We survey building plots for housebuilders, and two people now do each screw weight sounding by hand.
We want a self-propelled, walk-behind rig that one operator can take to a plot and that runs the test by itself.

1. Test to JIS A 1221, down to 10 m: load steps of 0.05, 0.15, 0.25, 0.5, 0.75 and 1 kN, turning the rod when it stops sinking, with half turns logged for every 250 mm.
2. A drive or control fault must not be able to press the rod harder than the 1 kN step.
3. Use the standard's 19 mm rod and its screw point, 33 mm across and 200 mm long. Carry all the rods for 10 m.
4. Turn the rod at 20 rpm or more, with 120 N m continuously and 180 N m for short spells.
5. Draw the rods out with 1.5 kN, and travel at 140 mm/s or more.
6. There is no mains on site. The rig carries its own 100 V AC supply, and the test equipment draws 1,400 W at most.
7. Ready to work, it is at most 1,300 mm wide and 1,800 mm long. With no rod in it, it is at most 1,850 mm high, to go into our vans.
8. Mass is at most 500 kg, and mean ground pressure at most 20 kPa, as plots are often soft.
9. It drives at no more than 4 km/h, climbs a 15° loading ramp, and stops if the driver is caught between it and an obstacle.
10. It stands plumb where the ground under its corners differs by 80 mm.
11. It works in rain and mud, and wear parts can be adjusted on site.
12. We need 100 a year, at a works cost of about €20,000 each.

# The design

**What the soil asks of the machine**

1. **Load cases.** The rod needs up to 1 kN down, 1.5 kN up and 180 N m. Drawing rods, the lift carries its own test load as well: 1.0 + 1.5 = 2.5 kN. This case sizes the lift, guides and mast.

2. **A dead weight, held back.** A driven press would save about 35 kg of steel weights, but a fault could then push with the drive's full force. So the carriage itself, with chuck, motors and weights, is the 1 kN. The lift holds back whatever a load step doesn't want, and a load cell between lift and carriage measures it. Holes in a hidden front block trim the mass.

3. **Rods of 750 mm.** Rods of 1 m would mean fewer joints, but would raise the 1,652 mm mast by 250 mm to 1,902 mm, over the limit. The stroke is 788 mm. Limit switches act 10 mm before each end, which leaves 768 mm for a 750 mm rod. Ten metres take 14 rods; the rig carries 19 and a short point rod.

**Lifting without ever pushing**

4. **A roller chain as rack.** A ball screw couples the motor both ways, so it could press the rod. A 10B-1 chain pinned to the mast's rear, with a 20-tooth sprocket on one-way clutches, can only lift. It also costs less than a milled rack.

5. **Lift drive.** A 600 W servo gives 1.91 N m. Through gears of 2:1 and a 50:1 planetary reducer at 85 %, that is 162 N m, or 162 / 0.0505 = 3.2 kN. With about 0.5 kN set aside for friction, 2.7 kN is left against the 2.5 kN needed. The reducer is rated at 170 N m and the two clutches at 276 N m. Speed is 30 rpm × 20 × 15.875 mm = 159 mm/s. A spring-applied brake holds the carriage when power fails.

6. **Measuring.** The cell is rated at 6 kN. Two screws are set to take over at 4.5 kN and hold the carriage if the cell breaks. Depth is read on the sprocket, beyond the clutches, so an overrun isn't counted wrongly.

7. **Mast and guides.** With the whole 2.5 kN taken at the rod, 270 mm ahead of the mast, the moment is 675 N m. At a hand hole the 88.9 × 101.6 × 2.5 tube has a modulus of about 13,100 mm³ without its rails: 52 MPa. Eight cam followers pinch two rails. Their rows are 298 mm apart, and the chain runs 58 mm behind the mast's axis: 2,500 × 328 / 298 / 2 = 1.4 kN each. Eccentric studs take up wear, and screwed bronze pads guide sideways.

**Gripping and turning the rod**

8. **Balls in grooves.** A jaw chuck must be tightened for each rod. Here three 12.7 mm balls enter grooves in the rod, and one sleeve, pushed down 13 mm, frees them.

9. **Chuck drive.** A 400 W gearmotor gives 2.23 × 40 × 21/12 × 0.9 = 140 N m at about 24 rpm, and 210 N m at 150 %. It stands beside the rod on a torque sensor and drives by chain, which leaves the spindle hollow. Two bearings straddle the small sprocket and keep the chain's pull off the sensor. The turn counter reads 18 holes in the spindle's sprocket, nine for each half turn.

**Crossing a soft plot**

10. **Tracks.** At 500 kg, 20 kPa needs 0.245 m² of contact: four tyre patches of about 250 × 250 mm. Two 160 mm tracks with 772 mm on the ground give 0.247 m² within 640 mm of width.

11. **Petrol engine, belts and a crawler gearbox.** Hydraulic track motors would steer more finely, but the cost aim decides for a 3.6 kW engine and a bought gearbox with steering clutches. Forward gear gives 10.3 × 125/90 × 22 × 0.82 = 258 N m, or 3.0 kN at the 86 mm track radius. A 15° ramp at 500 kg needs 1.3 kN, plus about 0.5 kN of rolling resistance. Speed is 3.3 km/h at 3,100 rpm, and passes 4 km/h at 3,770.

12. **Stopping.** The travel lever tightens the belts and frees a spring-applied brake through a toggle. A driver backed against the lever or its safety bar breaks the toggle, and the brake closes.

13. **Four screw jacks.** The rod pulls the rig down at a point 93 mm ahead of the tracks' contact, so the front jacks stand further forward still. A pin stops each nut 106 mm beyond level ground. Each jack's tube leans on a plate at the deck rail's end, so that its weight doesn't hang on the pull pin. A rear jack under half the rig, 2 kN at 446 mm from the rear beam's middle, puts 2,000 × 446 / 4,680 = about 190 MPa into the deck rail, which is therefore S355.

**Power, signals and cables**

14. Motors and 24 V supply take about 1.1 kW, or 1.39 kW at 80 % efficiency, so a 1.6 kVA inverter generator serves. It and the control box sit on shelves at the left, with the rods at the right. One 20 mm cable hangs behind the mast in a free loop and pays out as the carriage climbs. Bowden cables work clutches, brake and throttle. Two stop buttons in two channels cut the drives and earth the ignition.

**Making 100 a year**

- Frames, deck, mast and carriage: laser-cut plate and sawn tube in S235 and S355, drilled in jigs and welded. At this volume no tool for pressings would pay. Shims between bolted frames take up the welds' scatter.
- Covers, shelves, bin and box: DC01 sheet, laser cut and folded.
- Track wheels: sand-cast iron, turned.
- Lift base, bearing walls and gear plate: aluminium plate. Bores are machined and feet milled; dowels align them.
- Spindle, sleeve, gears and chain sprockets: turned, milled or hobbed, hardened, and ground where they fit.
- Bought: engine, gearbox, tracks, generator, motors, reducer, clutches, bearings, chains, sensors and screw point.

**Assembly and service**

1. Weld and paint the frames.
2. Fit gearbox, engine, belts, wheels and tracks to the chassis.
3. Bolt on deck, handlebar, guard, shelves and bin.
4. Pin the chain to the mast, slide the carriage frame on from below, and bolt the mast to its stand. Clamp the stand to the deck.
5. Fit the lift unit on its cell; a screw sets the sprocket's mesh with the chain.
6. Fit chuck unit, weights, control box, generator, jacks and rods.
7. Calibrate load, depth and turns.

In service, two screws tension the tracks, slots set the chuck chain, and followers and pads are set from outside, once the side weights are off.

**Check against the brief**

1. Test to 10 m: reach met, with five spare rods. Accuracy of the load steps to be tested; the cell doesn't feel the guides' friction, which must first be worked out against the 0.05 kN step. The control program, with its log of half turns per 250 mm, isn't in the model yet.
2. No pressing beyond 1 kN: met for steady force by the one-way lift; the jolt of a sudden drop stays open, as a load let go at once can peak at twice its weight, 2 kN. The lift needs a device that limits its lowering speed, and then a test. Carriage mass to be weighed and trimmed.
3. Rod, point and storage: met, with 19.05 mm, 33 × 200 mm, and 19 rods against 14.
4. Turning: met by the drive, at about 24 rpm, 140 and 210 N m, but not by the rod. Its threaded stud is estimated at 890 to 1,020 MPa at 210 N m, and 760 to 870 at 180, against a yield of 750 for quenched and tempered 42CrMo4 of this size. The rods need a stronger steel or heat treatment, and are then to be tested.
5. Speed: met, with 159 mm/s. Pull: 1.7 kN after the allowance for friction, but missed if friction exceeds 0.7 kN. The friction itself is to be worked out before release, and measured.
6. Supply: 1,390 W worked out, with little in hand; to be measured. The chuck's 150 % adds 250 W, so the control must keep the lift off full power meanwhile.
7. Size: met, about 1,140 mm wide, 1,652 mm high and 1,630 mm long over jacks and grips. Two spare rods carried joined would stick out in front and make it about 2,010 mm, so all 17 in the bin lie singly.
8. Mass and pressure: 400 kg estimated, giving 16 kPa; to be weighed.
9. Driving: ramp force met; speed met only with the governor set below 3,770 rpm; stability on the ramp to be tested. The trip force is estimated at 45 to 80 N, to be tested. Stopping on release is missed: the lever stays on when released, so that both hands can steer, and a driver who merely lets go doesn't stop the rig. Before release it must get a hold-to-run control that stops it when both hands let go. Still to be worked out are a bail that either hand can hold while it steers, its link to the toggle, and a holding force that doesn't tire the driver yet lets the brake close on the ramp. The model doesn't have this control yet and still shows the lever that stays on.
10. Standing plumb: met, with 106 mm.
11. Rain and mud: seals, gaskets and drains are provided; to be tested. Adjustment on site is met.
12. Cost: not costed; a priced parts list is due before release. The mechanical drive, chain rack and tool-free sheet parts serve it.

design.py (build123d, millimetres) builds the pieces and their assembly, and ends with product, the parts list, where each made piece names the folder of its shop programs. Part 1 of 7:

FILE: design.py
"""Automatic screw weight sounding rig on a walk-behind tracked carrier.

The origin lies on the ground under the mast. The rod is toward -y, the rod bin toward +x.
"""
import functools
import math

from build123d import *


# ---- Stock: sheet and plate; tubes as (width, height, wall) or (diameter, wall)
COVER_T, BOX_T, TRAY_T = 1.52, 1.9, 2.28
T3, T5, T6, T8, T10, T13, T16, T19 = 3.04, 4.76, 6.35, 7.94, 9.53, 12.7, 15.88, 19.05
CHASSIS_TUBE, SLIDE_TUBE, DECK_TUBE, RAIL_TUBE = (38.1, 38.1, 2.7), (31.75, 31.75, 3), (31.75, 31.75, 2), (57.15, 31.75, 3)
BEAM_TUBE, LEG_TUBE, MAST_TUBE, HANGER_TUBE = (31.75, 57.15, 2), (60.325, 60.325, 2.5), (88.9, 101.6, 2.5), (19.05, 19.05, 1.5)
JACK_TUBE, HOLDER_TUBE, SHELF_PIPE = (41.275, 4), (50.8, 4), (34.925, 2.5)
BAR_TUBE, POST_TUBE, MAST_HANDLE_D = (25.4, 2.6), (19.05, 2), 22.225
PITCH = {3: 0.5, 4: 0.7, 5: 0.8, 6: 1, 8: 1.25, 10: 1.5, 12: 1.75, 14: 2}
FIT_UP, VENT, END_THREAD = 0.2, 4, 22  # play of a piece that is welded into another, vent of a closed tube, depth of the thread in an axle's end
TIGHT, WHEEL_TIGHT = 0.06, 0.03  # interference of a ground press fit of 50 to 60, and of a wheel on its thin-walled hub
N7, M7, K6 = 0.02, 0.01, 0.01  # interference of a bearing's outer ring, and of an inner ring that turns
WELD_NUT, NUT_PILOT = {4: (9, 3.5, 0.65), 6: (11, 5, 0.75), 8: (14, 6.5, 0.9)}, {4: 6, 6: 8, 8: 10.5}  # DIN 929: across flats, height, spigot; the hole for it
CLEAR = {3: 3.4, 4: 4.5, 5: 5.5, 6: 6.6, 8: 9, 10: 11, 12: 13.5}
SHIM, AXLE_SHIM, SHIM_D = 2, 1, 25  # room on each side of what goes between welded faces; shims in steps of 0.5 fill it as found
EDGE_BREAK = 0.3  # cut edges that a hand meets are drawn square, and are broken so far before coating
SPRING_PIN = (4, 12)  # ISO 8752
THIN_FOAM, FOAM, THICK_FOAM, SQUEEZED = 2, 3, 4, 0.7  # gaskets are drawn at their free thickness, and are pressed to this share of it

# ---- Running gear; places in the side view are (y, z)
TRACK_X, TRACK_W, TRACK_LINKS, CARCASS, TREAD = 240, 160, 38, 12, 26
IDLER_R, ROLLER_R, DRIVE_R, DRIVE_TEETH, SPOKES = 86, 56, 80, 9, 5
AXLE_Z, ROLLER_Z = TREAD + IDLER_R, TREAD + ROLLER_R
IDLER, PIVOT, REAR_ROLLER, DRIVE = (-177.3, AXLE_Z), (215, AXLE_Z), (595, ROLLER_Z), (665, 185)  # the idler stands where a new track of 38 x 60 is taut
ROCKER_ARM, ROCKER_TUBE_D, ROCKER_X0, ROCKER_L, PIVOT_D, BUSH_D, BUSH_FLANGE = 145, 40, 126, 192, 25.4, 31.75, 3
WHEEL_W, WHEEL_BORE, HUB_HALF, AXLE_HALF, PIVOT_HOLE = 34, 52, 62, 65, 25.797
FORK_HALF = AXLE_HALF + AXLE_SHIM
B6004, B6005, B6008, B6201, B6906, CSK30 = (20, 42, 12), (25, 47, 12), (40, 68, 15), (12, 32, 10), (30, 47, 9), (30, 62, 16)
GEAR_SEAT, WALL_SEAT, LIFT_JOURNAL, SPINDLE_JOURNAL = B6201[1] - N7, B6005[1] - M7, B6005[0] + K6, B6008[0] + K6
DRIVE_HUB_X, DRIVE_HUB_L, DRIVE_SHAFT = 208, 54, 25
CHASSIS_RAIL_X, CHASSIS_Y, TENSION_X, IDLER_BEAM_HALF, SLIDE_L = 99, (-110, 560), 62, 165, 215
TENSION_END = 62  # of the tension rods, ahead of the idler: it has 30 of travel, or 2.6 % of the track's length
CHASSIS_X = CHASSIS_RAIL_X + CHASSIS_TUBE[0] / 2
OUTRIGGER = (520, AXLE_Z + CHASSIS_TUBE[1])
ROCKER_PLAY = 1.2  # before the end washer, for the scatter of the welded chassis
OUTRIGGER_HALF, PIVOT_HALF = 318, ROCKER_X0 + ROCKER_L + BUSH_FLANGE + ROCKER_PLAY

# ---- Deck
DECK_Z, DECK_Y, NOTCH_X, NOTCH_Y = 352, (-397, 585), 146, -187
JACK_X, JACK_Y, JACK_Z, JACK_PIN = (331, 326), (-424, 1002), (201, 401), (50, 25)
JACK_HOLE, JACK_FORK = 10.2, T10 + 0.5  # each ear stands between two lugs: the tube swings on the upper bolt, and a pull pin locks it upright
JACK_STOW, PIN_PULL = 80, 45  # swung level, the stem slides so far into its holder ring, or comes out to be stood foot up
DECK_HALF = JACK_X[0] + DECK_TUBE[0] / 2
DECK_RAIL_X, DECK_INNER = DECK_HALF - RAIL_TUBE[0] / 2, DECK_HALF - RAIL_TUBE[0]
DECK_MID, DECK_UNDER = DECK_Z - TRAY_T - DECK_TUBE[1] / 2, DECK_Z - TRAY_T - DECK_TUBE[1]
RAIL_END, NOSE_Y, BEAM_Y = 975, DECK_Y[0] + DECK_TUBE[0] / 2, NOTCH_Y + BEAM_TUBE[0] / 2
CROSS_Y, REAR_BEAM_Y = (200, 484), DECK_Y[1] - RAIL_TUBE[0] / 2
LIP_Z, LUG_DROP = DECK_Z - TRAY_T - BEAM_TUBE[1] - T5, 36
DECK_BOLTS = [(BEAM_Y, LIP_Z - LUG_DROP), (REAR_BEAM_Y, DECK_UNDER - LUG_DROP)]
EYE_Y, HOOK_Y, HOLDER_X, HOLDER_Y, HOLDER_Z = (-255, 900), -300, (327, DECK_HALF - HOLDER_TUBE[0] / 2), (-328, 906), 429
HOOP_X, HOOP_Y, HOOP_H, HOOP_D = (245, 320), (-60, 170), 76, 9.525
STEM_D, STEM_L, STEM_LEAD, STEM_PLAIN, THREAD_DEPTH, NUT_H, NUT_D, FOOT = 31.5, 396, 8, 56, 2, 32, 44, 130
NUT_HANDLE = (14.287, 64)
JACK_KEEP = 94  # a pin in the thread's groove stops the nut while three diameters of the stem are still in the tube
JACK_STOP_Z, JACK_STOP_SUNK = STEM_L - JACK_KEEP + SPRING_PIN[0] / 2, 0.1

# ---- Engine and transmission
ENGINE_X, ENGINE_Y, ENGINE_Z, ENGINE_SHAFT_Z = -120, 850, DECK_UNDER + T6, 106
ENGINE_FEET = [(x, y) for x in (37, 113) for y in (66, -96)]
BELT_X, BELT_C, BELT_PITCH, PULLEYS, GEARBOX_RATIO = -150, 193.91, 15, (90, 125), 22
BELT_SECTION = (12.74, 7, 2.4)  # thin clutching belts LA, made for a roller on their back, 2 kW each: width, depth, and back over the pitch line
INPUT = (ENGINE_Y, ENGINE_Z + SHIM + ENGINE_SHAFT_Z - BELT_C)
GEARBOX_BOLTS, GEARBOX_HALF, GEARBOX_PAD_X = [(700, 282), (905, 282)], 85, CHASSIS_X - SHIM
STEERING_ARM, BRAKE_ARM, GEARBOX_ARM, ARM_STOP = (745, 235), (850, 262), 45, 40  # pivots and length of the gearbox's arms, and how far behind them their cables' stops stand
GEAR_LEVER, GEAR_LEVER_Y, GEAR_KNOB_Z, GEAR_THROW = (40, 235), 990, 500, 15  # forward, low, neutral and reverse lie 5 degrees apart
GATE_X, GATE_Y, GATE_Z, GATE_BOLTS = (-38, 58), (956, 1016), 450, [(x, 942) for x in (-28, -6)]
# The belts are 9.5 longer than their way round the pulleys, which the shims under the engine alter by 4 either way, and drive only while the roller presses their slack run in.
# The cable's 39 of pull swing the arm by 19 and stretch its spring by 20: 100 N in the slack run, and 57 once the belts have grown by 7, against the 52 that full torque needs.
# The arm has room to take up 19 more
CLUTCH_PIVOT, CLUTCH_ARM, CLUTCH_REST, CLUTCH_TAIL, TAIL_ANGLE, CLUTCH_THROW, CLUTCH_X = (940, 275), 75, 82, (36, 50), -12, 22, -134
CLUTCH_ROLLER, CLUTCH_HUB = (90, 36), (12, 20, 29.6)
BELT_COVER_POSTS, BELT_COVER_GAP, SHIELD_H = [(825, 308), (950, 238)], 60, 22
BUMPER_Y, BUMPER_Z, BUMPER_D = (928, 1025), 215, 19.05
GUARD_X, GUARD_Y, GUARD_Z, GUARD_BOLTS = (-160, 200), (455, 700), 692, [(-110, 436), (110, 436)]

# ---- Handlebar: the right half's corners, from the deck to the grip; the rear jacks' feet lift out past it
BAR_X, BAR_Z = 233, 770
BAR = [(175, 515, DECK_Z + T6 + BAR_TUBE[0] / 2), (BAR_X, 750, 630), (BAR_X, 875, BAR_Z), (BAR_X, 955, BAR_Z), (250, 1112, BAR_Z)]
BAR_BOLT_X = (-80, 80)
BAR_BOLTS = [(x, y) for x in BAR_BOLT_X for y in (CROSS_Y[1], REAR_BEAM_Y)]
CHEEK_X = BAR_X - BAR_TUBE[0] / 2 - T5
CONSOLE_Y, CONSOLE_Z, CONSOLE_SCREWS, CONSOLE_SCREW_Z = (826, 940), (708, 792), (-165, -55, 55, 165), 728
HANGER_X, HANGER_Y, HANGER_H, HANGER_LEAN, HANGER_BAR = 106, 912, 178, 12, (-125, 185)
# Lifted, the travel lever straightens a toggle and stays on its stop, past centre, so that both hands steer. It then still points 38 degrees down:
# a level push of 45 to 80 N on its grip or on the safety bar breaks the toggle within 15 mm, the springs throw it down, the belts slip and the brake closes.
TRAVEL_LEVER, TRAVEL_DROP, TRAVEL_THROW, TRAVEL_X, TRAVEL_ROD = (963, 740), 70, 32, 150, (12, 70)
SAFETY_BAR = (104, 25)
SAFETY_GAP, SAFETY_FLOAT = T3 + SHIM + 0.1, 3  # from the cheeks: shims set the end play of its right arm, and its left arm floats on the pivot's shoulder
TOGGLE_ARM, TOGGLE_LINK, DEAD_CENTRE, PAST_CENTRE, LINK_SHOULDER = 46, 25, 200, 4, 5
CRANK_PIVOT, CRANK_ARM, CRANK_BEND, CABLE_EYES, CABLE_STOP, CABLE_WAY, CABLE_RISE = (-67, 1), 24, 60, (31.5, 60), 66, 320, 13  # from the lever's pivot; the eyes of brake and clutch
THROTTLE, THROTTLE_DROP, THROTTLE_SCREW, THROTTLE_H, ENGINE_STOP = (878, 722), 70, 14, 12, (-160, 895)

# ---- Shelves, generator and rack
SHELF_X, SHELF_Z, PIPE, LOCK = (-705, -360), (370, 433), (-287, 402), (-320, 417)
BOX_SHELF_Y, SHELF_PLAY = (-107, 303), 1
GEN_SHELF_Y = (BOX_SHELF_Y[1] + 2 * (T8 + SHELF_PLAY) + T6, 850)
GENERATOR, GEN_SHELF_W, SHELF_FLOOR = (290, 509, 425), 300, SHELF_Z[0] + TRAY_T
GENERATOR_AT = (SHELF_X[1] - GEN_SHELF_W / 2, sum(GEN_SHELF_Y) / 2)
RACK_Z, RACK_POSTS = 860, [(size - POST_TUBE[0]) / 2 - 3 * TRAY_T for size in (GEN_SHELF_W, GEN_SHELF_Y[1] - GEN_SHELF_Y[0])]
RACK_SPIGOT = (14.287, 60)
RIM_CUT, STRAP_HOOKS = (280, 30), [(SHELF_X[0], -20), (SHELF_X[0], 200), (SHELF_X[1] - GEN_SHELF_W, 390), (SHELF_X[1] - GEN_SHELF_W, 660)]

# ---- Rod bin; its corners are (y, z) from its front foot
BIN = (250, 349, DECK_Z + T5)
BIN_GAP, BIN_SLOPE, RAMP_SLOPE = 92, 47.5, 27
BIN_HEEL, RAMP_TOP, RAMP_L = (203, 5), (-128, 163), 345
BIN_LIP, BIN_THROAT, BIN_PEAK, BIN_BACK = (-148, 162), (-53, 272), (-178, 413), (86, 340)
BIN_POCKET = [(292, 122), (410, 235), (402, 338), (202, 342), (202, 214)]
BIN_BOLTS = [(-18, 30), (-18, 110)]

# ---- Rod and screw point, JIS A 1221
ROD_D, ROD_L, ROD_THREAD, ROD_STUD, ROD_Y = 19.05, 750, 14, 22, -270
# The rolled thread runs out 3 short of the shoulder, and the socket is counterbored past that, so that the faces meet. 210 N m then give 890 to 1020 MPa in the stud
THREAD_RUN_OUT, SOCKET_RELIEF, ROD_EDGE = 3, (14.288, 4), 0.3
GROOVE, RAMP = (26, 66), math.tan(math.radians(30))  # from the rod's upper shoulder; the ramps at its ends push even dry balls out
FLATS, FLATS_L, FLATS_END = 17, 20, 90  # for the spanners that undo a joint; their middle from the rod's end
POINT_L, POINT_D = 200, 33

# ---- Stand and mast
STAND_Z, LEG_X, LEG_Y = DECK_Z + LEG_TUBE[1], 195, (-397, 227)
STAND_INNER = LEG_X - LEG_TUBE[0] / 2
BASE_Y, TIE_Y, KNOB_Y, CLAMP_BOLT_X, GUIDE_BOLT_X = (-112, 78), (-229, 170), 110, 257, 42
MAST_TOP, MAST_HANDLE_Z, MAST_HANDLE_L, MAST_HANDLE_HOLE = DECK_Z + 1300, 1632, 460, 22.5
MAST_X, MAST_Y = MAST_TUBE[0] / 2, MAST_TUBE[1] / 2
HAND_HOLES, HAND_HOLE, GAUGE_Z, GAUGE_WINDOW, GAUGE_SCREW_X = (847, 1345), (76, 50), 763, 28, 31
MAST_BOLTS, MAST_DRAIN = [(x, y) for x in (-26, 26) for y in (-32, 32)], 30
RAIL, RAIL_Z, RAIL_CAP = (28.575, 25.4), (422, 1556), 31
CHAIN_P, CHAIN_ROLLER, CHAIN_PIN, CHAIN_H, CHAIN_B1, CHAIN_B2, CHAIN_W, TOOTH_W = 15.875, 10.16, 5.08, 14.7, 9.65, 13.28, 19.6, 9.1  # ISO 606 10B-1
CHAIN_Y, RACK_LINKS, ANCHOR_PIN, ANCHOR_HOLE, RACK_PLAY = MAST_Y + 7.5, 61, 9, 7.5, 0.6  # the chain hangs on the upper anchor; the lower one lets its length vary

# ---- Carriage; heights count from the top of its frame
CARRIAGE_Z, FRAME_H, FRAME_Y, COLUMN_X, COLUMN_Y, COLUMN_DEPTH, COLUMN_TOP = 950, 110, (-336, 162), 113, 52, 56, 240
FRAME_X = COLUMN_X + T8
FOLLOWER_D, FOLLOWER_BLOCK = 32, (31.75, 38.1, 84)
FOLLOWER_X, FOLLOWER_Y = COLUMN_X - T5 - FOLLOWER_BLOCK[0], (RAIL[1] + FOLLOWER_D) / 2 + 0.03
FOLLOWER_Z = (-FRAME_H + FOLLOWER_BLOCK[1] / 2, 207)
BUFFER_X, BUFFER_H, STOP_PAD, DOG_X, DOG, OVERRUN = 20, 20, 3, 39, (28, 30), 10  # the limit switches act an overrun before the stops
# Each follower's plain shank turns in a reamed seat. A key through its hollow nut sets and holds the eccentric while the nut draws its shoulder onto the block
STUD_L, STUD_THREAD, STUD_SEAT, LOCK_SCREW_L, KEY_HOLE = 25, 13, 14, 6, 13
SLEEVE_NUT, NUT_HEAD, NUT_HOLE, SOCKET_HOLE = (16.8, 29.5), (17, 6), 17.5, 26  # diameter and length; across flats and height; the holes for it and for its spanner
PAD_L, PAD_RISE, PAD_PLAY = 26, 8, 0.1  # the pads screw 3 either way, and are set from outside at the rails' widest place
LIFT_UP, LIFT_DOWN = 380, CARRIAGE_Z - FRAME_H - BUFFER_H - STAND_Z
LEDGE, LEDGE_Y = (19.05, 25.4, 30), (-300, -78)
LEDGE_X = COLUMN_X - LEDGE[0] / 2
SIDE_WEIGHT, SIDE_WEIGHT_Y, SIDE_SLOT, SIDE_GRIP = (332, 107.95, 38.1), -152, 75, 142
FRONT_WEIGHT, FRONT_BLOCK, FRONT_SLOT, FRONT_GRIP = (280, 139.7, 25.4), (260, 107.95, 44.45), 104, 124
TRIM_HOLE, TRIM_HOLES = 40, [(46 * (i - 1.5), 46 * (k - 0.5) - FRONT_BLOCK[1] / 2) for i in range(4) for k in range(2)]
SLOT, SLOT_Z, SLOT_DEPTH, GRIP_SPAN = (38, 20), -62, 22, 82

# ---- Chuck unit
CHUCK_PLATE_Y, MOTOR_C, CHUCK_TEETH, MOTOR_TEETH, CHUCK_LINKS = (-374, -62), 137.02, 21, 12, 34
MOTOR_SHIFT = (-1, 6)  # the motor slides in slots to set the chain's slack and take up its wear; the chain is drawn taut
BRACKET, BRACKET_CHEEK, BRACKET_BOLT = 126, (15.875, 50, 44.45), (55, 16)  # its two bearings keep the chain's pull off the torque sensor
HOUSING_D, HOUSING_SPIGOT, HOUSING_PCD, MOTOR_SPIGOT, MOTOR_BOLT = 112, 84, 98, 80, 54
SPINDLE_D, SPINDLE_BORE, SPINDLE_Z = 40, 19.5, (-54, 181)
SPINDLE_LEAD, COLLAR_D, COLLAR_Z, CAP_SEAT_TOP, NOSE_D = 39.96, 45, (68, 81), 88, 37.9
SPINDLE_BEARINGS, SEAL_Z, SEAL_W = (-4, 11, 38, 53), (-14, 70), 8
CHAIN_Z, CHUCK_HUB_TOP, COUNT_HOLES, COUNT_HOLE, COUNT_R = -41.5, -17, 18, 8, 39
COUNT_PROBE, COUNT_GAP = 5, 0.8  # the turn sensor's face of 4 is half as wide as a hole, and narrower than a web
CIRCLIP_40, CIRCLIP_30, CIRCLIP_14, CIRCLIP_12 = (37.5, 1.75, 6), (28.6, 1.5, 5), (13.4, 1, 3.5), (11.5, 1, 3.3)  # DIN 471: groove, thickness, lug
SPINDLE_CLIPS = (CHAIN_Z - TOOTH_W / 2 - 1.75, CHUCK_HUB_TOP, -5.75)
DUST_CAP_Z, SLEEVE_Z, SLEEVE_FLANGE_Z, SPRING_TOP, CAP_PIN_Z = (62, 89), (102, 166), 122, 124, 173
SLEEVE_TRAVEL = SLEEVE_Z[0] - DUST_CAP_Z[1]
BALL_D, BALL_R, BALL_Z, BALL_ANGLES = 12.7, 13.72, 146, (90, 210, 330)
SLEEVE_PIN_Z, SLEEVE_PIN_ANGLE, PIN_SLOT = 159, 150, (4.4, 3.5, 19)  # the sleeve's pin runs in a slot of the spindle (width, depth, length), and keeps the pockets in line with the balls
TORQUE_SENSOR_H, MOTOR_H, JUNCTION_X, JUNCTION_Z, JUNCTION = 24, 210, 70, 166, (54, 102, 152)
CAGE_X, CAGE_Y, CAGE_D, CAGE_BAR_Z, CAGE_SCREWS, PAN_SCREW_Y = 80, (-352, -212), 12.7, 196, (-320, -250), -110
PAN_Y, PAN_Z, CHUCK_HANDLE, HANDLE_SPAN = (-329.5, -66), -70, (104, -175), 100
SENSOR_LEAD = (104, -255)

# ---- Lift unit
LIFT_TEETH, MODULE, BACKLASH, GEARS, REDUCER_RATIO, GEAR_W, GEAR_X, TRAIN_ANGLE = 20, 1.5, 0.1, (48, 40, 24), 50, 14, -172, 79
LIFT_R = LIFT_TEETH * CHAIN_P / (2 * math.pi)
LIFT_AXIS = (CHAIN_Y + LIFT_R, 55)
TRAIN = [(LIFT_AXIS[0] + c * math.cos(math.radians(TRAIN_ANGLE)), LIFT_AXIS[1] + c * math.sin(math.radians(TRAIN_ANGLE)))
         for c in (0, MODULE * (GEARS[0] + GEARS[1]) / 2, MODULE * (GEARS[0] + 2 * GEARS[1] + GEARS[2]) / 2)]
LIFT_X, LIFT_Y, LIFT_BASE_Z, LIFT_WAIST, LIFT_TOP = (-181, 178.5), (68, 194), 2, 113, 228
LIFT_FLOOR, LIFT_MID = LIFT_BASE_Z + T13, sum(LIFT_Y) / 2
WALL_X, GEAR_PLATE_X, FLANGE_BOLT, LIFT_MOTOR_L = 20, -135, 32, 220
WALL_SCREW_Y = {T13: (88, 182), T19: (79, 184)}  # by the wall's thickness; the bearing walls' screws stand clear of the load cell
DOWEL, DOWEL_Y, DOWEL_SLOT = (5, 20), (100, 166), 1  # they keep both bearings and the reducer in line: in the base, each wall's front dowel has a hole, and its rear one a slot with this much room
COVER_SCREW_Z, GEAR_COVER_SCREW_Z, HOOD_SCREW_Z, HOOD_X, HOOD_CUT = (34, 96), (34, 120, 208), 124, 95, (16, 55)
HEM_SCREW_X, HEM_SCREW_Y, HEM_SCREW_Z = (-120, 150), (86, 176), LIFT_BASE_Z + T13 / 2
LOAD_CELL, LOAD_CELL_Y, CELL_BOLT_X, CELL_BOLT_Y = (180, 60, 73), 115, (61, 80), 15
CELL_BOLTS = [(x, s * CELL_BOLT_Y) for x in CELL_BOLT_X for s in (-1, 1)]
CELL_DOWELS = [(sum(CELL_BOLT_X) / 2, s * 20) for s in (-1, 1)]  # in each end of the cell: the upper pair fits the lift's base, the lower slides in two slots of the frame's shelf
MESH_SHIFT, MESH_SCREW, DOWEL_FIT, CELL_DOWEL_IN = 1.5, (76, -55, 35), 5.03, 10  # a screw in the frame's rear (x, z, length) sets the sprocket's mesh, so far either way, before the cell is bolted down
# The carriage hangs on the cell. Two screws in the lift's base reach down through lugs of the frame, and are set so that their heads bear at 4.5 kN:
# above the lift's 3.2 kN and under the cell's 6. They take a snatch or a bounce, and hold the carriage if the cell breaks. On the road it rests on its buffers
OVERLOAD_SCREW, OVERLOAD_LUG, OVERLOAD_HOLE, PULL_GAP = (102, 77), (22.225, 25.4, 28), 11.5, 0.4
STOP_BAR, STOP_BAR_SCREW, OVERLOAD_GAP = (236, 28), (104, -14), 0.8  # a bar on the frame's rear is set so far under the base, and catches a blow from above
# A block with a knob stands before each front corner of the base and takes a knock from behind. It doesn't clamp the base, which must float on the cell
LIFT_BLOCK = (FRAME_X + LEDGE[0] / 2, 45)
LIFT_SOCKET, CONDUIT_SOCKET, LIFT_HANDLE_Z, LIMIT_X, LIMIT_Z = (112, 55), (141, 80), 85, 46, (30, 88)
SOCKET_SCREW, ROUND_SOCKET_SCREW = 37, 16
POLE_RING, POLE_RING_X, READ_HEAD, READ_GAP, ENCODER_SCREW = (70, 78, 7), 11, (16, 36, 10), 0.8, 12
READ_HEAD_AT = (LIFT_AXIS[0] + POLE_RING[1] / 2 + READ_GAP + READ_HEAD[0] / 2, LIFT_AXIS[1])
COVER_LAP, GROMMET_HOLE, GROMMET_LEADS, LIFT_EARTH = (82, 94), 30, {7: (3, 2), 4: (-6, -3)}, (62, 165)
FRONT_ROOF = LIFT_WAIST - SQUEEZED * THIN_FOAM - COVER_T
AMPLIFIER_AT, AMPLIFIER_BOARD, BOARD_INSET, CELL_LEAD, MOTOR_LEAD = (118, 125), (70, 50), 5, (76, 77), (140, 150)

# ---- Control box; places count from the middle of its underside
BOX_FOOT, BOX_X, BOX_Y, BOX_H, LID_H, SKIRT = 12, 145, 175, 384, 34, 30
SKIRT_PLAY = 0.5  # all round, for the paint and the scatter of the folds
PANEL_X, PANEL_Y = BOX_X + SKIRT_PLAY + BOX_T, BOX_Y + SKIRT_PLAY + BOX_T
BOX_AT = (-540, 85, SHELF_FLOOR + BOX_FOOT)  # at the front of its shelf, which leaves 32 behind the main plug to pull it
BOX_FEET = [(x, y) for x in (-125, 125) for y in (-155, 155)]
HINGE_D, HINGE_Y = 10, 120
LID_SET = (HINGE_D / 2 + 2 * BOX_T) / math.sqrt(2) - 2 * BOX_T
LID_HINGE = (PANEL_X + T3 / 2, BOX_H + LID_H + LID_SET)
FRONT_SCREWS = [(y, z) for y in (-160, 160) for z in (20, 335)]
PANEL_SCREW_X, PANEL_SCREW_Z, BOX_HANDLE_Z, LATCH, KEEPER_Z = 80, BOX_H - 18, 338, (-115, 333), 6
STOP_BUTTON, PILOT_LAMP, KEYPAD, DISPLAY = (-105, -125), (95, -125), (-70, 115), (70, 75)
GREEN_BUTTONS, PINK_BUTTONS, CREAM_BUTTONS = [(-40, -125), (25, -125), (-45, -15), (-45, 35)], [(-105, -15), (-105, 35)], [(-105, -65), (-45, -65)]
DOOR, DOOR_AT, DOOR_HINGE_Y = (130, 170), (-70, 244), 40
DOOR_OPENING, DOOR_GAP, FRONT_GAP, CATCH_Z = (110, 142, 4), SQUEEZED * THICK_FOAM, SQUEEZED * FOAM, 336  # width, height and rise over the door's middle
DOOR_AXIS = (-BOX_X - BOX_T - DOOR_GAP - T5 - 4, DOOR_AT[1] - DOOR[1] / 2 - 5)
BOX_SOCKET, BOX_GLAND, EARTH_STUD = (90, 105), (-88, 105), (-60, 140)
SPARE_TURN, SPARE_TURN_R = (-115, 530), 95  # the main cable's spare turn: its middle across and above the ground, and its radius
SPARE_TURN_Y, SPARE_TURN_LEAD = 260, 60  # it starts behind the carriage's way and winds rearward
STOP_GLANDS, BOX_DRAINS = [(150, 80), (135, 106)], [(-130, 60), (60, 160)]
DISPLAY_WINDOW, PANE = (80, 136), (104, 160)
UNITS = {"Servo amplifier": (55, -110, 120, 55, 160), "Inverter": (55, -25, 120, 70, 130), "Power supply": (55, 85, 129, 97, 30),  # x, y, length, width, height
         "Contactor": (-75, -110, 70, 45, 80), "Mains filter": (-75, -25, 70, 50, 35)}
PRINTER, PRINTER_Z, BREAKER, BREAKER_Z, BEZEL_T = (80, 60, 70), 268, (66, 32, 60), 200, 3.5  # behind the door
CONTROLLER_BOARD, CONTROLLER_Z, STANDOFF, BOARD_SPACER, BOARD_T = (130, 90), 250, 8, 6, 1.6
CONTROLLER_SOCKETS = {"servo": (-47, -39), "inverter": (-34, -39), "contactor": (-21, -39), "main": (18, -39), "supply": (48, -39), "stop": (-48, 39),
                      "lamp": (-36, 39), "buttons": (-21, 39), "keypad": (2, 39), "printer": (30, 39), "display": (46, 39), "console stop": (-9, -39)}
AMPLIFIER_SOCKETS = {"main": (0, -20), "load cell": (-14, 20), "chuck": (12, 20), "encoder": (-30, -7.5), "limits": (-30, 7.5)}


# ======================================================================== features
X, Y, Z, NX, NY, NZ = (1, 0, 0), (0, 1, 0), (0, 0, 1), (-1, 0, 0), (0, -1, 0), (0, 0, -1)
SIDES, CUT, RISING = (-1, 1), Mode.SUBTRACT, (Align.CENTER, Align.CENTER, Align.MIN)


def aim(at, way=Z, x=None):
    """The place at a point whose z points along way."""
    return Plane(origin=at, x_dir=x or (Y if abs(Vector(way).normalized().X) > 0.999 else Vector(X).project_to_plane(Plane((0, 0, 0), z_dir=way))), z_dir=way).location


def polar(r, angle, about=(0, 0)):
    return (about[0] + r * math.cos(math.radians(angle)), about[1] + r * math.sin(math.radians(angle)))


def bearing(a, b):
    return math.degrees(math.atan2(b[1] - a[1], b[0] - a[0]))


def corners(x, y, about=(0, 0)):
    return [(about[0] + i * x, about[1] + j * y) for i in SIDES for j in SIDES]


def block(x0, x1, y0, y1, z0, z1, mode=Mode.ADD):
    with Locations(((x0 + x1) / 2, (y0 + y1) / 2, (z0 + z1) / 2)):
        Box(abs(x1 - x0), abs(y1 - y0), abs(z1 - z0), mode=mode)


def disc(d, z0, z1, mode=Mode.ADD):
    with Locations((0, 0, (z0 + z1) / 2)):
        Cylinder(d / 2, abs(z1 - z0), mode=mode)


def bosses(d, spots, way, length, mode=Mode.ADD):
    with Locations(*[aim(spot, way) for spot in spots]):
        Cylinder(d / 2, length, align=RISING, mode=mode)


def drill(d, spots, way, depth):
    bosses(d, spots, way, depth, CUT)


def blind(d, spots, way, depth):
    """Holes that end in the drill's point."""
    drill(d, spots, way, depth)
    with Locations(*[aim(Vector(spot) + Vector(way) * depth, way) for spot in spots]):
        Cone(d / 2, 0, d / 2 / math.tan(math.radians(59)), align=RISING, mode=CUT)


def tap(m, spots, way, depth):
    """Blind threads, drilled three pitches deeper."""
    blind(round(m - PITCH[m] + 0.01, 1), spots, way, depth + 3 * PITCH[m])
    drill(m, spots, way, depth)


def holes(d, *spots):
    with Locations(*(spots or [(0, 0)])):
        Circle(d / 2, mode=CUT)


def area(x0, x1, y0, y1, r=0, mode=Mode.ADD):
    with Locations(((x0 + x1) / 2, (y0 + y1) / 2)):
        RectangleRounded(abs(x1 - x0), abs(y1 - y0), r, mode=mode) if r else Rectangle(abs(x1 - x0), abs(y1 - y0), mode=mode)


def outline(points):
    """A sketch through corners (x, y), or (x, y, radius) where they are rounded."""
    turning = sum(a[0] * b[1] - b[0] * a[1] for a, b in zip(points, [*points[1:], points[0]]))
    with BuildSketch() as s:
        Polygon(*[tuple(p[:2]) for p in points[::1 if turning > 0 else -1]], align=None)
        for p in points:
            if len(p) > 2:
                fillet(s.vertices().sort_by_distance((p[0], p[1], 0))[0], p[2])
    return s.sketch


def folded(points, t, r=None):
    """The section of a sheet of thickness t whose middle runs through the points, with inside radius r."""
    r, line = r or t, [Vector(p) for p in points]
    ways = [(b - a).normalized() for a, b in zip(line, line[1:])]
    faces = {1: [], -1: []}
    for p, a, b in zip(line, [ways[0], *ways], [*ways, ways[-1]]):
        across = Vector(-a.Y - b.Y, a.X + b.X) / (1 + a.dot(b))
        for side, face in faces.items():
            q, turn = p + across * side * t / 2, a.cross(b).Z * side
            face.append((q.X, q.Y) if abs(turn) < 1e-6 else (q.X, q.Y, r if turn > 0 else r + t))
    return outline(faces[1] + faces[-1][::-1])


def pan(floor, heights, t):
    """A sheet on z = 0 whose flat floor runs anticlockwise through the corners; each edge is folded up to its height, if it has one."""
    extrude(outline(floor), t)
    for a, b, h in zip(floor, [*floor[1:], floor[0]], heights):
        if h:
            along = (Vector(b) - Vector(a)).normalized()
            section = Plane(origin=Vector(b) - along * t, x_dir=(along.Y, -along.X, 0), z_dir=-along) * folded([(-t, t / 2), (2.5 * t, t / 2), (2.5 * t, h)], t)
            extrude(section, (Vector(b) - Vector(a)).length - 2 * t)


def tray(length, width, heights, t):
    """A pan of this length and width over its flanges: front, right, rear, left."""
    x, y = length / 2 - 3 * t, width / 2 - 3 * t
    pan([(-x, -y), (x, -y), (x, y), (-x, y)], heights, t)


def box_section(w, h, wall):
    with BuildSketch() as s:
        RectangleRounded(w, h, 2 * wall)
        RectangleRounded(w - 2 * wall, h - 2 * wall, wall, mode=CUT)
    return s.sketch


def round_section(d, wall=0):
    with BuildSketch() as s:
        Circle(d / 2)
        if wall:
            holes(d - 2 * wall)
    return s.sketch


def lug(width, reach, hole):
    """A round-ended lug that stands on y = 0, with its hole at y = reach."""
    with BuildSketch() as s:
        area(-width / 2, width / 2, 0, reach)
        with Locations((0, reach)):
            Circle(width / 2)
        holes(hole, (0, reach))
    return s.sketch


def bent(points, radius, d, wall=0):
    """Rod or tube bent through the points."""
    with BuildLine() as path:
        FilletPolyline(*points, radius=radius)
    sweep(Plane(origin=points[0], z_dir=Vector(points[1]) - Vector(points[0])) * round_section(d, wall), path.wire())


def broken(profile, size=0.5):
    """An anticlockwise (radius, z) profile with its square outside corners chamfered; a third number is that corner's own chamfer."""
    out = []
    for a, p, b in zip([profile[-1], *profile], profile, [*profile[1:], profile[0]]):
        u, v, c = (Vector(p[:2]) - Vector(a[:2])).normalized(), (Vector(b[:2]) - Vector(p[:2])).normalized(), p[2] if len(p) > 2 else size
        out += [(p[0] - c * u.X, p[1] - c * u.Y), (p[0] + c * v.X, p[1] + c * v.Y)] if c and p[0] and u.cross(v).Z > 0.99 else [tuple(p[:2])]
    return out


def turned(profile):
    revolve(Plane.XZ * outline(profile), Axis.Z)


def ring_profile(bore, d, length, edge=0.5):
    return broken([(bore / 2, 0), (d / 2, 0), (d / 2, length), (bore / 2, length)], edge)


KEYS = {14: (5, 5, 3, 2.3), 15: (5, 5, 3, 2.3), 20: (6, 6, 3.5, 2.8), 24: (8, 7, 4, 3.3), 25: (8, 7, 4, 3.3), 30: (8, 5, 3.1, 2), 40: (12, 8, 5, 3.3)}  # DIN 6885: width, height, depth in shaft and in hub
SQUARE_KEYS, KEY_CORNER = (24, 30, 40), 3.3  # in the reducer, the clutches and the spindle's sprocket, keys of form B bear over their whole length


def key_pocket(shaft, length):
    with BuildSketch() as s:
        RectangleRounded(length + 2 * KEY_CORNER, KEYS[shaft][0], KEY_CORNER) if shaft in SQUARE_KEYS else SlotOverall(length, KEYS[shaft][0])
    return s.sketch


def key_seat(shaft, z, length):
    """A keyway toward +x in a shaft along z."""
    extrude(key_place(shaft, z) * key_pocket(shaft, length), shaft / 2, mode=CUT)


def keyed_bore(shaft, z0, z1):
    disc(shaft, z0, z1, CUT)
    block(0, shaft / 2 + KEYS[shaft][3], -KEYS[shaft][0] / 2, KEYS[shaft][0] / 2, z0, z1, CUT)


def key_place(shaft, z):
    return aim((shaft / 2 - KEYS[shaft][2], 0, z), X, Z)


def chain_radius(teeth):
    return CHAIN_P / 2 / math.sin(math.pi / teeth)


def sprocket_teeth(teeth, r):
    """Sprocket for chain 10B-1 whose rollers lie at radius r; a gap points along +x."""
    seat, step = CHAIN_ROLLER / 2 + 0.1, 360 / teeth
    flank = [Vector(polar(seat, 115, (r, 0))), Vector(r + 0.6, seat + 0.55), Vector(polar(r + 4.5, step / 2 - 40 / r))]
    with BuildSketch() as s:
        with BuildLine():
            for k in range(teeth):
                rise = [p.rotate(Axis.Z, k * step) for p in flank]
                fall = [Vector(p.X, -p.Y).rotate(Axis.Z, (k + 1) * step) for p in flank[::-1]]
                ThreePointArc(*rise)
                Line(rise[2], fall[0])
                ThreePointArc(*fall)
                ThreePointArc(fall[2], polar(r - seat, (k + 1) * step), flank[0].rotate(Axis.Z, (k + 1) * step))
        make_face()
    return s.sketch


def gear_gap(teeth):
    """The gap after the tooth that points along +x in an involute spur gear of 20 degrees."""
    r, step = MODULE * teeth / 2, 360 / teeth
    base, root, tip = r * math.cos(math.radians(20)), r - 1.25 * MODULE, r + 1.2 * MODULE
    involute = lambda radius: math.degrees(math.tan(a := math.acos(min(base / radius, 1))) - a)
    half = lambda radius: step / 4 + math.degrees(BACKLASH / 2 / r) - involute(r) + involute(radius)
    low = max(base, r - 0.85 * MODULE)
    foot = half(low) - math.degrees(0.3 * MODULE / root)
    with BuildSketch() as s:
        with BuildLine():
            for side in SIDES:
                ThreePointArc(*[polar(q, step / 2 + side * half(q)) for q in (low, r, tip)])
                ThreePointArc(*[polar(q, step / 2 + side * a) for q, a in ((low, half(low)), (root + 0.3 * (low - root), 0.6 * half(low) + 0.4 * foot), (root, foot))])
            for q, a in ((tip, half(tip)), (root, foot)):
                Line(polar(q, step / 2 - a), polar(q, step / 2 + a))
        make_face()
    return s.sketch


def wraps(wheels):
    """For a band that runs anticlockwise round wheels (centre, radius): the angles at which it meets and leaves each. A wheel on its back has a negative radius."""
    leave = [math.degrees(math.atan2(b[1] - a[1], b[0] - a[0]) - math.acos((ra - rb) / math.dist(a, b))) for (a, ra), (b, rb) in zip(wheels, [*wheels[1:], wheels[0]])]
    return [(leave[k - 1], leave[k - 1] + (leave[k] - leave[k - 1]) % math.copysign(360, r)) for k, (_, r) in enumerate(wheels)]


def wrapped(wheels, grow=0):
    """The area inside such a band."""
    arcs = [[polar(r + grow, a, centre) for a in (a0, (a0 + a1) / 2, a1)] for (centre, r), (a0, a1) in zip(wheels, wraps(wheels))]
    with BuildSketch() as s:
        with BuildLine():
            for arc, following in zip(arcs, [*arcs[1:], arcs[0]]):
                ThreePointArc(*arc)
                Line(arc[2], following[0])
        make_face()
    return s.sketch


# ======================================================================== chassis and running gear
def make_chassis_side():
    """Stands on the rocker shaft's centre."""
    y0, y1, low = *CHASSIS_Y, AXLE_Z - 24
    with BuildPart() as p:
        with BuildSketch(Plane.XY.shift_origin((-PIVOT[0], -PIVOT[1], 0))):
            add(outline([(y0 + 8, low, 5), (y1 - 8, low, 5), (y1 + 25, 258, 20), (915, 258, 10), (925, BUMPER_Z - 15, 8), (965, BUMPER_Z - 15, 8), (965, DECK_UNDER, 5), (-125, DECK_UNDER, 5),
                         (-145, LIP_Z - 4, 5), (-195, LIP_Z - 4, 8), (-195, 235, 20), (y0 + 8, 160, 20)]))
            for a, b in ((-50, 180), (230, 460)):  # lightening windows
                area(a, b, 160, 280, 30, CUT)
            with Locations(OUTRIGGER):
                RectangleRounded(CHASSIS_TUBE[0] + FIT_UP, CHASSIS_TUBE[1] + FIT_UP, 2 * CHASSIS_TUBE[2], mode=CUT)
            holes(PIVOT_D + FIT_UP, PIVOT)
            holes(CLEAR[10], *GEARBOX_BOLTS, *DECK_BOLTS)
            holes(10 + FIT_UP, CLUTCH_PIVOT)
            holes(NUT_PILOT[6], *BELT_COVER_POSTS)
        extrude(amount=T5 / 2, both=True)
    return p.part


def make_chassis_rail():
    with BuildPart() as p:
        extrude(box_section(*CHASSIS_TUBE), CHASSIS_Y[1] - CHASSIS_Y[0])
        drill(PIVOT_HOLE, [(-CHASSIS_TUBE[0] / 2, 0, PIVOT[0] - CHASSIS_Y[0])], X, CHASSIS_TUBE[0])
    return p.part


TENSION_BAR = (25.4, 25.4, 2 * CHASSIS_RAIL_X - CHASSIS_TUBE[0])


def make_tension_bar():
    with BuildPart() as p:
        Box(*TENSION_BAR)
        drill(12, [(-TENSION_BAR[0] / 2, 0, s * TENSION_X) for s in SIDES], X, TENSION_BAR[0])
    return p.part


def make_outrigger():
    with BuildPart() as p:
        extrude(box_section(*CHASSIS_TUBE), OUTRIGGER_HALF, both=True)
    return p.part


def make_roller_arm():
    axle = (REAR_ROLLER[0] - OUTRIGGER[0], REAR_ROLLER[1] - OUTRIGGER[1])
    with BuildPart() as p:
        with BuildSketch():
            add(wrapped([((0, 0), 36), (axle, 20)]))
            RectangleRounded(CHASSIS_TUBE[0] + FIT_UP, CHASSIS_TUBE[1] + FIT_UP, 2 * CHASSIS_TUBE[2], mode=CUT)
            holes(CLEAR[10], axle)
        extrude(amount=T6 / 2, both=True)
    return p.part


def make_engine_plate():
    with BuildPart() as p:
        with BuildSketch():
            area(-CHASSIS_X - T5, CHASSIS_X + T5, -125, 110, 5)
            holes(8, *[(x, y - ENGINE_Y) for x, y in GATE_BOLTS])
            holes(NUT_PILOT[8], *[(ENGINE_X + x, y) for x, y in ENGINE_FEET])
        extrude(amount=T6)
    return p.part


BUMPER_X = CHASSIS_X - BUMPER_D / 2
BUMPER = ([(-BUMPER_X, 0, 0), (-BUMPER_X, BUMPER_Y[1] - BUMPER_Y[0], 0), (BUMPER_X, BUMPER_Y[1] - BUMPER_Y[0], 0), (BUMPER_X, 0, 0)], 45, BUMPER_D)


def make_bumper():
    with BuildPart() as p:
        bent(*BUMPER)
    return p.part


def make_rocker_shaft():
    with BuildPart() as p:
        disc(PIVOT_D, -PIVOT_HALF, PIVOT_HALF)
        for s in SIDES:
            tap(10, [(0, 0, s * PIVOT_HALF)], (0, 0, -s), END_THREAD)
    return p.part


def make_idler_beam():
    with BuildPart() as p:
        extrude(box_section(*CHASSIS_TUBE), IDLER_BEAM_HALF, both=True)
        drill(CLEAR[12], [(-CHASSIS_TUBE[0] / 2, 0, s * TENSION_X) for s in SIDES], X, CHASSIS_TUBE[0])
    return p.part


def make_idler_slide():
    with BuildPart() as p:
        extrude(box_section(*SLIDE_TUBE), SLIDE_L)
    return p.part


WHEEL_SEAL = (25, B6004[1], 7)  # a lip seal outside each wheel bearing keeps the mud off it
HUB_SEAT = HUB_HALF - WHEEL_SEAL[2] - B6004[2]
BEARING_END = HUB_SEAT + B6004[2]
STUB_SHOULDER = TRACK_X - BEARING_END - IDLER_BEAM_HALF
STUB_END = STUB_SHOULDER + BEARING_END + AXLE_HALF - 0.5
STUB_PLUG = CHASSIS_TUBE[0] / 2 - CHASSIS_TUBE[2] - FIT_UP
IDLER_STUB = broken([(0, -45), (STUB_PLUG, -45), (STUB_PLUG, 0), (18, 0), (18, 7), (WHEEL_SEAL[0] / 2, 7), (WHEEL_SEAL[0] / 2, STUB_SHOULDER), (B6004[0] / 2, STUB_SHOULDER), (B6004[0] / 2, STUB_END), (0, STUB_END)])


def make_idler_stub():
    with BuildPart() as p:
        turned(IDLER_STUB)
        tap(10, [(0, 0, STUB_END)], NZ, END_THREAD)
    return p.part


IDLER_SPACER, AXLE_SPACER = ring_profile(20.5, 25, 2 * HUB_SEAT, 0.3), ring_profile(20.1, WHEEL_SEAL[0], AXLE_HALF - BEARING_END, 0.3)
ROLLER_AXLE = broken([(0, -AXLE_HALF), (10, -AXLE_HALF), (10, -HUB_SEAT), (12.3, -HUB_SEAT), (12.3, HUB_SEAT), (10, HUB_SEAT), (10, AXLE_HALF), (0, AXLE_HALF)])
HUB_SPIGOT, HUB_BORE = WHEEL_BORE + WHEEL_TIGHT, B6004[1] - M7  # each wheel is pressed on over a bearing, and closes its seat to N7
HUB_END = [(28, HUB_HALF - WHEEL_W), (HUB_SPIGOT / 2, HUB_HALF - WHEEL_W), (HUB_SPIGOT / 2, HUB_HALF), (HUB_BORE / 2, HUB_HALF), (HUB_BORE / 2, HUB_SEAT), (18, HUB_SEAT)]
WHEEL_HUB = broken([(r, -z) for r, z in HUB_END[::-1]] + HUB_END)


def make_idler_spacer():
    with BuildPart() as p:
        turned(IDLER_SPACER)
    return p.part

def make_axle_spacer():
    with BuildPart() as p:
        turned(AXLE_SPACER)
    return p.part


def make_roller_axle():
    with BuildPart() as p:
        turned(ROLLER_AXLE)
        for s in SIDES:
            tap(10, [(0, 0, s * AXLE_HALF)], (0, 0, -s), END_THREAD)
    return p.part


def make_wheel_hub():
    with BuildPart() as p:
        turned(WHEEL_HUB)
    return p.part


def wheel_profile(r):
    return broken([(WHEEL_BORE / 2, -WHEEL_W / 2), (r, -WHEEL_W / 2, 2), (r, WHEEL_W / 2, 2), (WHEEL_BORE / 2, WHEEL_W / 2)], 0.8)


def wheel_hollows(r, spokes):
    """The cast dish on each side of a wheel, and the windows between its spokes."""
    for s in SIDES:
        revolve(Plane.XZ * outline([(32, s * 22), (34, s * 10, 3), (r - 11, s * 10, 3), (r - 9, s * 22)]), Axis.Z, mode=CUT)
        for k in range(spokes):
            window = outline([(*polar(38, -13), 5), (*polar(73, -28), 5), (*polar(74.5, 0), 50), (*polar(73, 28), 5), (*polar(38, 13), 5)])
            extrude(Rot(0, 0, k * 360 / spokes) * Rot(90 - 90 * s, 0, 0) * window, 12, taper=-3, mode=CUT)


def make_idler_wheel():
    with BuildPart() as p:
        turned(wheel_profile(IDLER_R))
        wheel_hollows(IDLER_R, SPOKES)
    return p.part


def make_roller_wheel():
    with BuildPart() as p:
        turned(wheel_profile(ROLLER_R))
        wheel_hollows(ROLLER_R, 0)
    return p.part


def make_rocker_plate():
    drop = ROLLER_Z - AXLE_Z
    with BuildPart() as p:
        with BuildSketch():
            add(outline([(-ROCKER_ARM - 32, drop - 2, 16), (-ROCKER_ARM - 4, drop - 24, 16), (0, -26, 400), (ROCKER_ARM + 4, drop - 24, 16),
                         (ROCKER_ARM + 32, drop - 2, 16), (70, 42, 160), (-70, 42, 160)]))
            holes(ROCKER_TUBE_D + FIT_UP)
            holes(CLEAR[10], (-ROCKER_ARM, drop), (ROCKER_ARM, drop))
        extrude(amount=T6 / 2, both=True)
    return p.part


ROCKER_BORE, BUSH_SEAT = 28.575, 26
ROCKER_TUBE = broken([(BUSH_D / 2, 0), (ROCKER_TUBE_D / 2, 0), (ROCKER_TUBE_D / 2, ROCKER_L), (BUSH_D / 2, ROCKER_L), (BUSH_D / 2, ROCKER_L - BUSH_SEAT),
                      (ROCKER_BORE / 2, ROCKER_L - BUSH_SEAT, 0), (ROCKER_BORE / 2, BUSH_SEAT, 0), (BUSH_D / 2, BUSH_SEAT)])


def make_rocker_tube():
    with BuildPart() as p:
        turned(ROCKER_TUBE)
    return p.part


def make_track_sprocket():
    with BuildPart() as p:
        with BuildSketch():
            Circle(DRIVE_R)
            tooth = outline([(DRIVE_R - 4, -13), (DRIVE_R + CARCASS, -6, 3), (DRIVE_R + CARCASS, 6, 3), (DRIVE_R - 4, 13)])
            with PolarLocations(0, DRIVE_TEETH):
                add(tooth)
            holes(32, *[polar(50, 72 * k) for k in range(5)])
            holes(44 + FIT_UP)
        extrude(amount=T13 / 2, both=True)
    return p.part


DRIVE_HUB_STEP = TRACK_X - T13 / 2 - DRIVE_HUB_X
SPROCKET_HUB = broken([(DRIVE_SHAFT / 2, 0), (25, 0), (25, DRIVE_HUB_STEP), (22, DRIVE_HUB_STEP), (22, DRIVE_HUB_L), (DRIVE_SHAFT / 2, DRIVE_HUB_L)])


def make_sprocket_hub():
    with BuildPart() as p:
        turned(SPROCKET_HUB)
        keyed_bore(DRIVE_SHAFT, 0, DRIVE_HUB_L)
    return p.part


BELT_ROOM, BELT_TOP = 68, BELT_C + 55  # from the gearbox's input shaft; close round the pulleys, the cover keeps the slack belts in their grooves
BELT_COVER = [(-28, -BELT_ROOM), (155, -BELT_ROOM), (140, BELT_TOP), (-38, BELT_TOP), (-BELT_ROOM, BELT_C + 25), (-BELT_ROOM, -28)]
SPRING_EYE, CABLE_EYE = [polar(r, TAIL_ANGLE, CLUTCH_PIVOT) for r in CLUTCH_TAIL]
ROLLER_EYE, CLUTCH_STOP_Y = polar(CLUTCH_ARM, CLUTCH_REST), 980
SHIELD_Z, TAIL_R, SPRING_HOOK = (INPUT[1] - BELT_ROOM - 2 * TRAY_T, INPUT[1] + BELT_TOP + 2 * TRAY_T), 6, 9
RETURN_SPRING = {"wire": 1.2, "outer": 11, "active_coils": 42, "free_length": 68, "fitted_length": round(SPRING_EYE[1] - SPRING_HOOK - SHIELD_Z[0], 1)}


def make_belt_cover():
    with BuildPart() as p:
        pan(BELT_COVER, [BELT_COVER_GAP - SHIELD_H + 3] * len(BELT_COVER), COVER_T)
        drill(CLEAR[6], [(y - INPUT[0], z - INPUT[1], 0) for y, z in BELT_COVER_POSTS], Z, COVER_T)
    return p.part


def make_belt_shield():  # closes the cover's inner side; its rim stops the clutch's cable and holds its return spring
    on_floor, rise = lambda *spots: [(y - INPUT[0], z - INPUT[1], 0) for y, z in spots], -CLUTCH_X - CHASSIS_X - T5
    with BuildPart() as p:
        pan(BELT_COVER, [SHIELD_H] * len(BELT_COVER), TRAY_T)
        drill(34, [(0, 0, 0), (0, BELT_C, 0)], Z, TRAY_T)
        drill(CLEAR[6], on_floor(*BELT_COVER_POSTS), Z, TRAY_T)
        drill(25, on_floor(GEARBOX_BOLTS[1], CLUTCH_PIVOT), Z, TRAY_T)
        for y, z, way in zip((SPRING_EYE[0], CLUTCH_STOP_Y), SHIELD_Z, (NY, Y)):
            drill(3.2, [(y - INPUT[0], z - INPUT[1], rise)], way, TRAY_T)
        mirror(about=Plane.XZ, mode=Mode.REPLACE)
    return p.part


def make_clutch_arm():
    eyes = [polar(r, TAIL_ANGLE) for r in CLUTCH_TAIL]
    with BuildPart() as p:
        with BuildSketch():
            add(wrapped([((0, 0), 15), (ROLLER_EYE, 12)]))
            add(wrapped([((0, 0), 15), (eyes[1], TAIL_R)]))
            holes(CLUTCH_HUB[1] + FIT_UP)
            holes(10, ROLLER_EYE)
            holes(4, *eyes)
        extrude(amount=T6 / 2, both=True)
    return p.part


def make_clutch_hub():
    with BuildPart() as p:
        turned(ring_profile(*CLUTCH_HUB))
    return p.part


def make_return_spring():
    with BuildPart() as p:
        extrude(round_section(RETURN_SPRING["outer"], RETURN_SPRING["wire"]), RETURN_SPRING["fitted_length"])
    return p.part


def make_gear_gate():
    """Its origin lies level with the engine plate, abreast of the gear lever."""
    t, (front, rear), roof = TRAY_T, [y - GEAR_LEVER_Y for y in GATE_Y], GATE_Z - ENGINE_Z
    throw = (GATE_Z - GEAR_LEVER[1]) * math.tan(math.radians(GEAR_THROW))
    with BuildPart() as p:
        extrude(Plane.YZ.offset(GATE_X[0]) * folded([(front - 23, t / 2), (front, t / 2), (front, roof - t / 2), (rear, roof - t / 2), (rear, roof - 50)], t), GATE_X[1] - GATE_X[0])
        with BuildSketch(Plane.XY.offset(roof)):
            SlotCenterPoint((GATE_X[1], 0), (GEAR_LEVER[0] - throw, 0), 10.6)
        extrude(amount=-t, mode=CUT)
        drill(CLEAR[8], [(x, y - GEAR_LEVER_Y, 0) for x, y in GATE_BOLTS], Z, t)
    return p.part


# ======================================================================== deck and jacks
WELD_NUTS = [*GUARD_BOLTS, *[(BIN[0] + x, BIN[1] + y) for x, y in BIN_BOLTS], (-LEG_X, KNOB_Y), (LEG_X, KNOB_Y)]
PIN_D, PIN_HOLE = 6.35, 7
BOLT_SLEEVE, SLEEVE_HOLE = (12.7, 2), 12.9  # welded through a tube where a bolt would crush it


def make_deck_plate():
    with BuildPart() as p:
        with BuildSketch():
            area(-DECK_HALF, DECK_HALF, *DECK_Y, 2)
            area(-NOTCH_X, NOTCH_X, DECK_Y[0] - 10, NOTCH_Y, 2, CUT)
            holes(NUT_PILOT[8], *WELD_NUTS)
            holes(CLEAR[8], (-CLAMP_BOLT_X, NOSE_Y), (CLAMP_BOLT_X, NOSE_Y), *BAR_BOLTS)
            holes(PIN_HOLE, (-LEG_X, NOSE_Y), (LEG_X, NOSE_Y))
        extrude(amount=TRAY_T)
    return p.part


def make_deck_rail():
    """Its overhang carries a rear jack: 190 MPa under half the rig's weight."""
    with BuildPart() as p:
        extrude(box_section(*RAIL_TUBE), RAIL_END - DECK_Y[0] - 2 * TRAY_T)
        drill(VENT, [(0, RAIL_TUBE[1] / 2, 160)], NY, RAIL_TUBE[2] + 1)
    return p.part


def make_deck_rail_cap():
    with BuildPart() as p:
        with BuildSketch():
            RectangleRounded(RAIL_TUBE[0] - 2, RAIL_TUBE[1] - 2, 5)
        extrude(amount=TRAY_T)
    return p.part


def cross_tube(tube):
    with BuildPart() as p:
        extrude(box_section(*tube), DECK_INNER, both=True)
        drill(VENT, [(0, -tube[1] / 2, 0)], Y, tube[2] + 1)
        drill(SLEEVE_HOLE, [(0, -tube[1] / 2, x) for x in BAR_BOLT_X], Y, tube[1])
    return p.part


def make_deck_cross_tube():
    return cross_tube(DECK_TUBE)


def make_rear_beam():
    return cross_tube(RAIL_TUBE)


def make_deck_beam():
    with BuildPart() as p:
        extrude(box_section(*BEAM_TUBE), DECK_INNER, both=True)
        drill(VENT, [(BEAM_TUBE[0] / 2, 0, 0)], NX, BEAM_TUBE[2] + 1)
    return p.part


def make_nose_tube():
    with BuildPart() as p:
        extrude(box_section(*DECK_TUBE), DECK_INNER - NOTCH_X)
        for d, x in ((PIN_HOLE, LEG_X), (SLEEVE_HOLE, CLAMP_BOLT_X)):
            drill(d, [(0, -DECK_TUBE[1] / 2, x - NOTCH_X)], Y, DECK_TUBE[1])
    return p.part


def make_bolt_sleeve():
    with BuildPart() as p:
        extrude(round_section(*BOLT_SLEEVE), DECK_TUBE[1])
    return p.part


def make_notch_tube():
    with BuildPart() as p:
        extrude(box_section(*DECK_TUBE), NOTCH_Y - DECK_Y[0] - DECK_TUBE[0])
        drill(VENT, [(0, DECK_TUBE[1] / 2, 90)], NY, DECK_TUBE[2] + 1)
    return p.part


def make_deck_lip():
    with BuildPart() as p:
        with BuildSketch():
            area(-NOTCH_X, NOTCH_X, -38, 22, 3)
        extrude(amount=T5)
    return p.part


def make_deck_lug():
    with BuildPart() as p:
        extrude(lug(32, LUG_DROP, CLEAR[10]), T6 / 2, both=True)
    return p.part


def make_corner_pad():
    with BuildPart() as p:
        with BuildSketch():
            area(-RAIL_TUBE[0] / 2, RAIL_TUBE[0] / 2, -90, 0, 2)
        extrude(amount=TRAY_T)
    return p.part


def make_lifting_eye():
    with BuildPart() as p:
        extrude(lug(82, 76, 36), T10 / 2, both=True)
    return p.part


TIE_HOOK = ([(0, -26, 0), (0, -26, -48), (0, 26, -48), (0, 26, 0)], 17, 7.938)
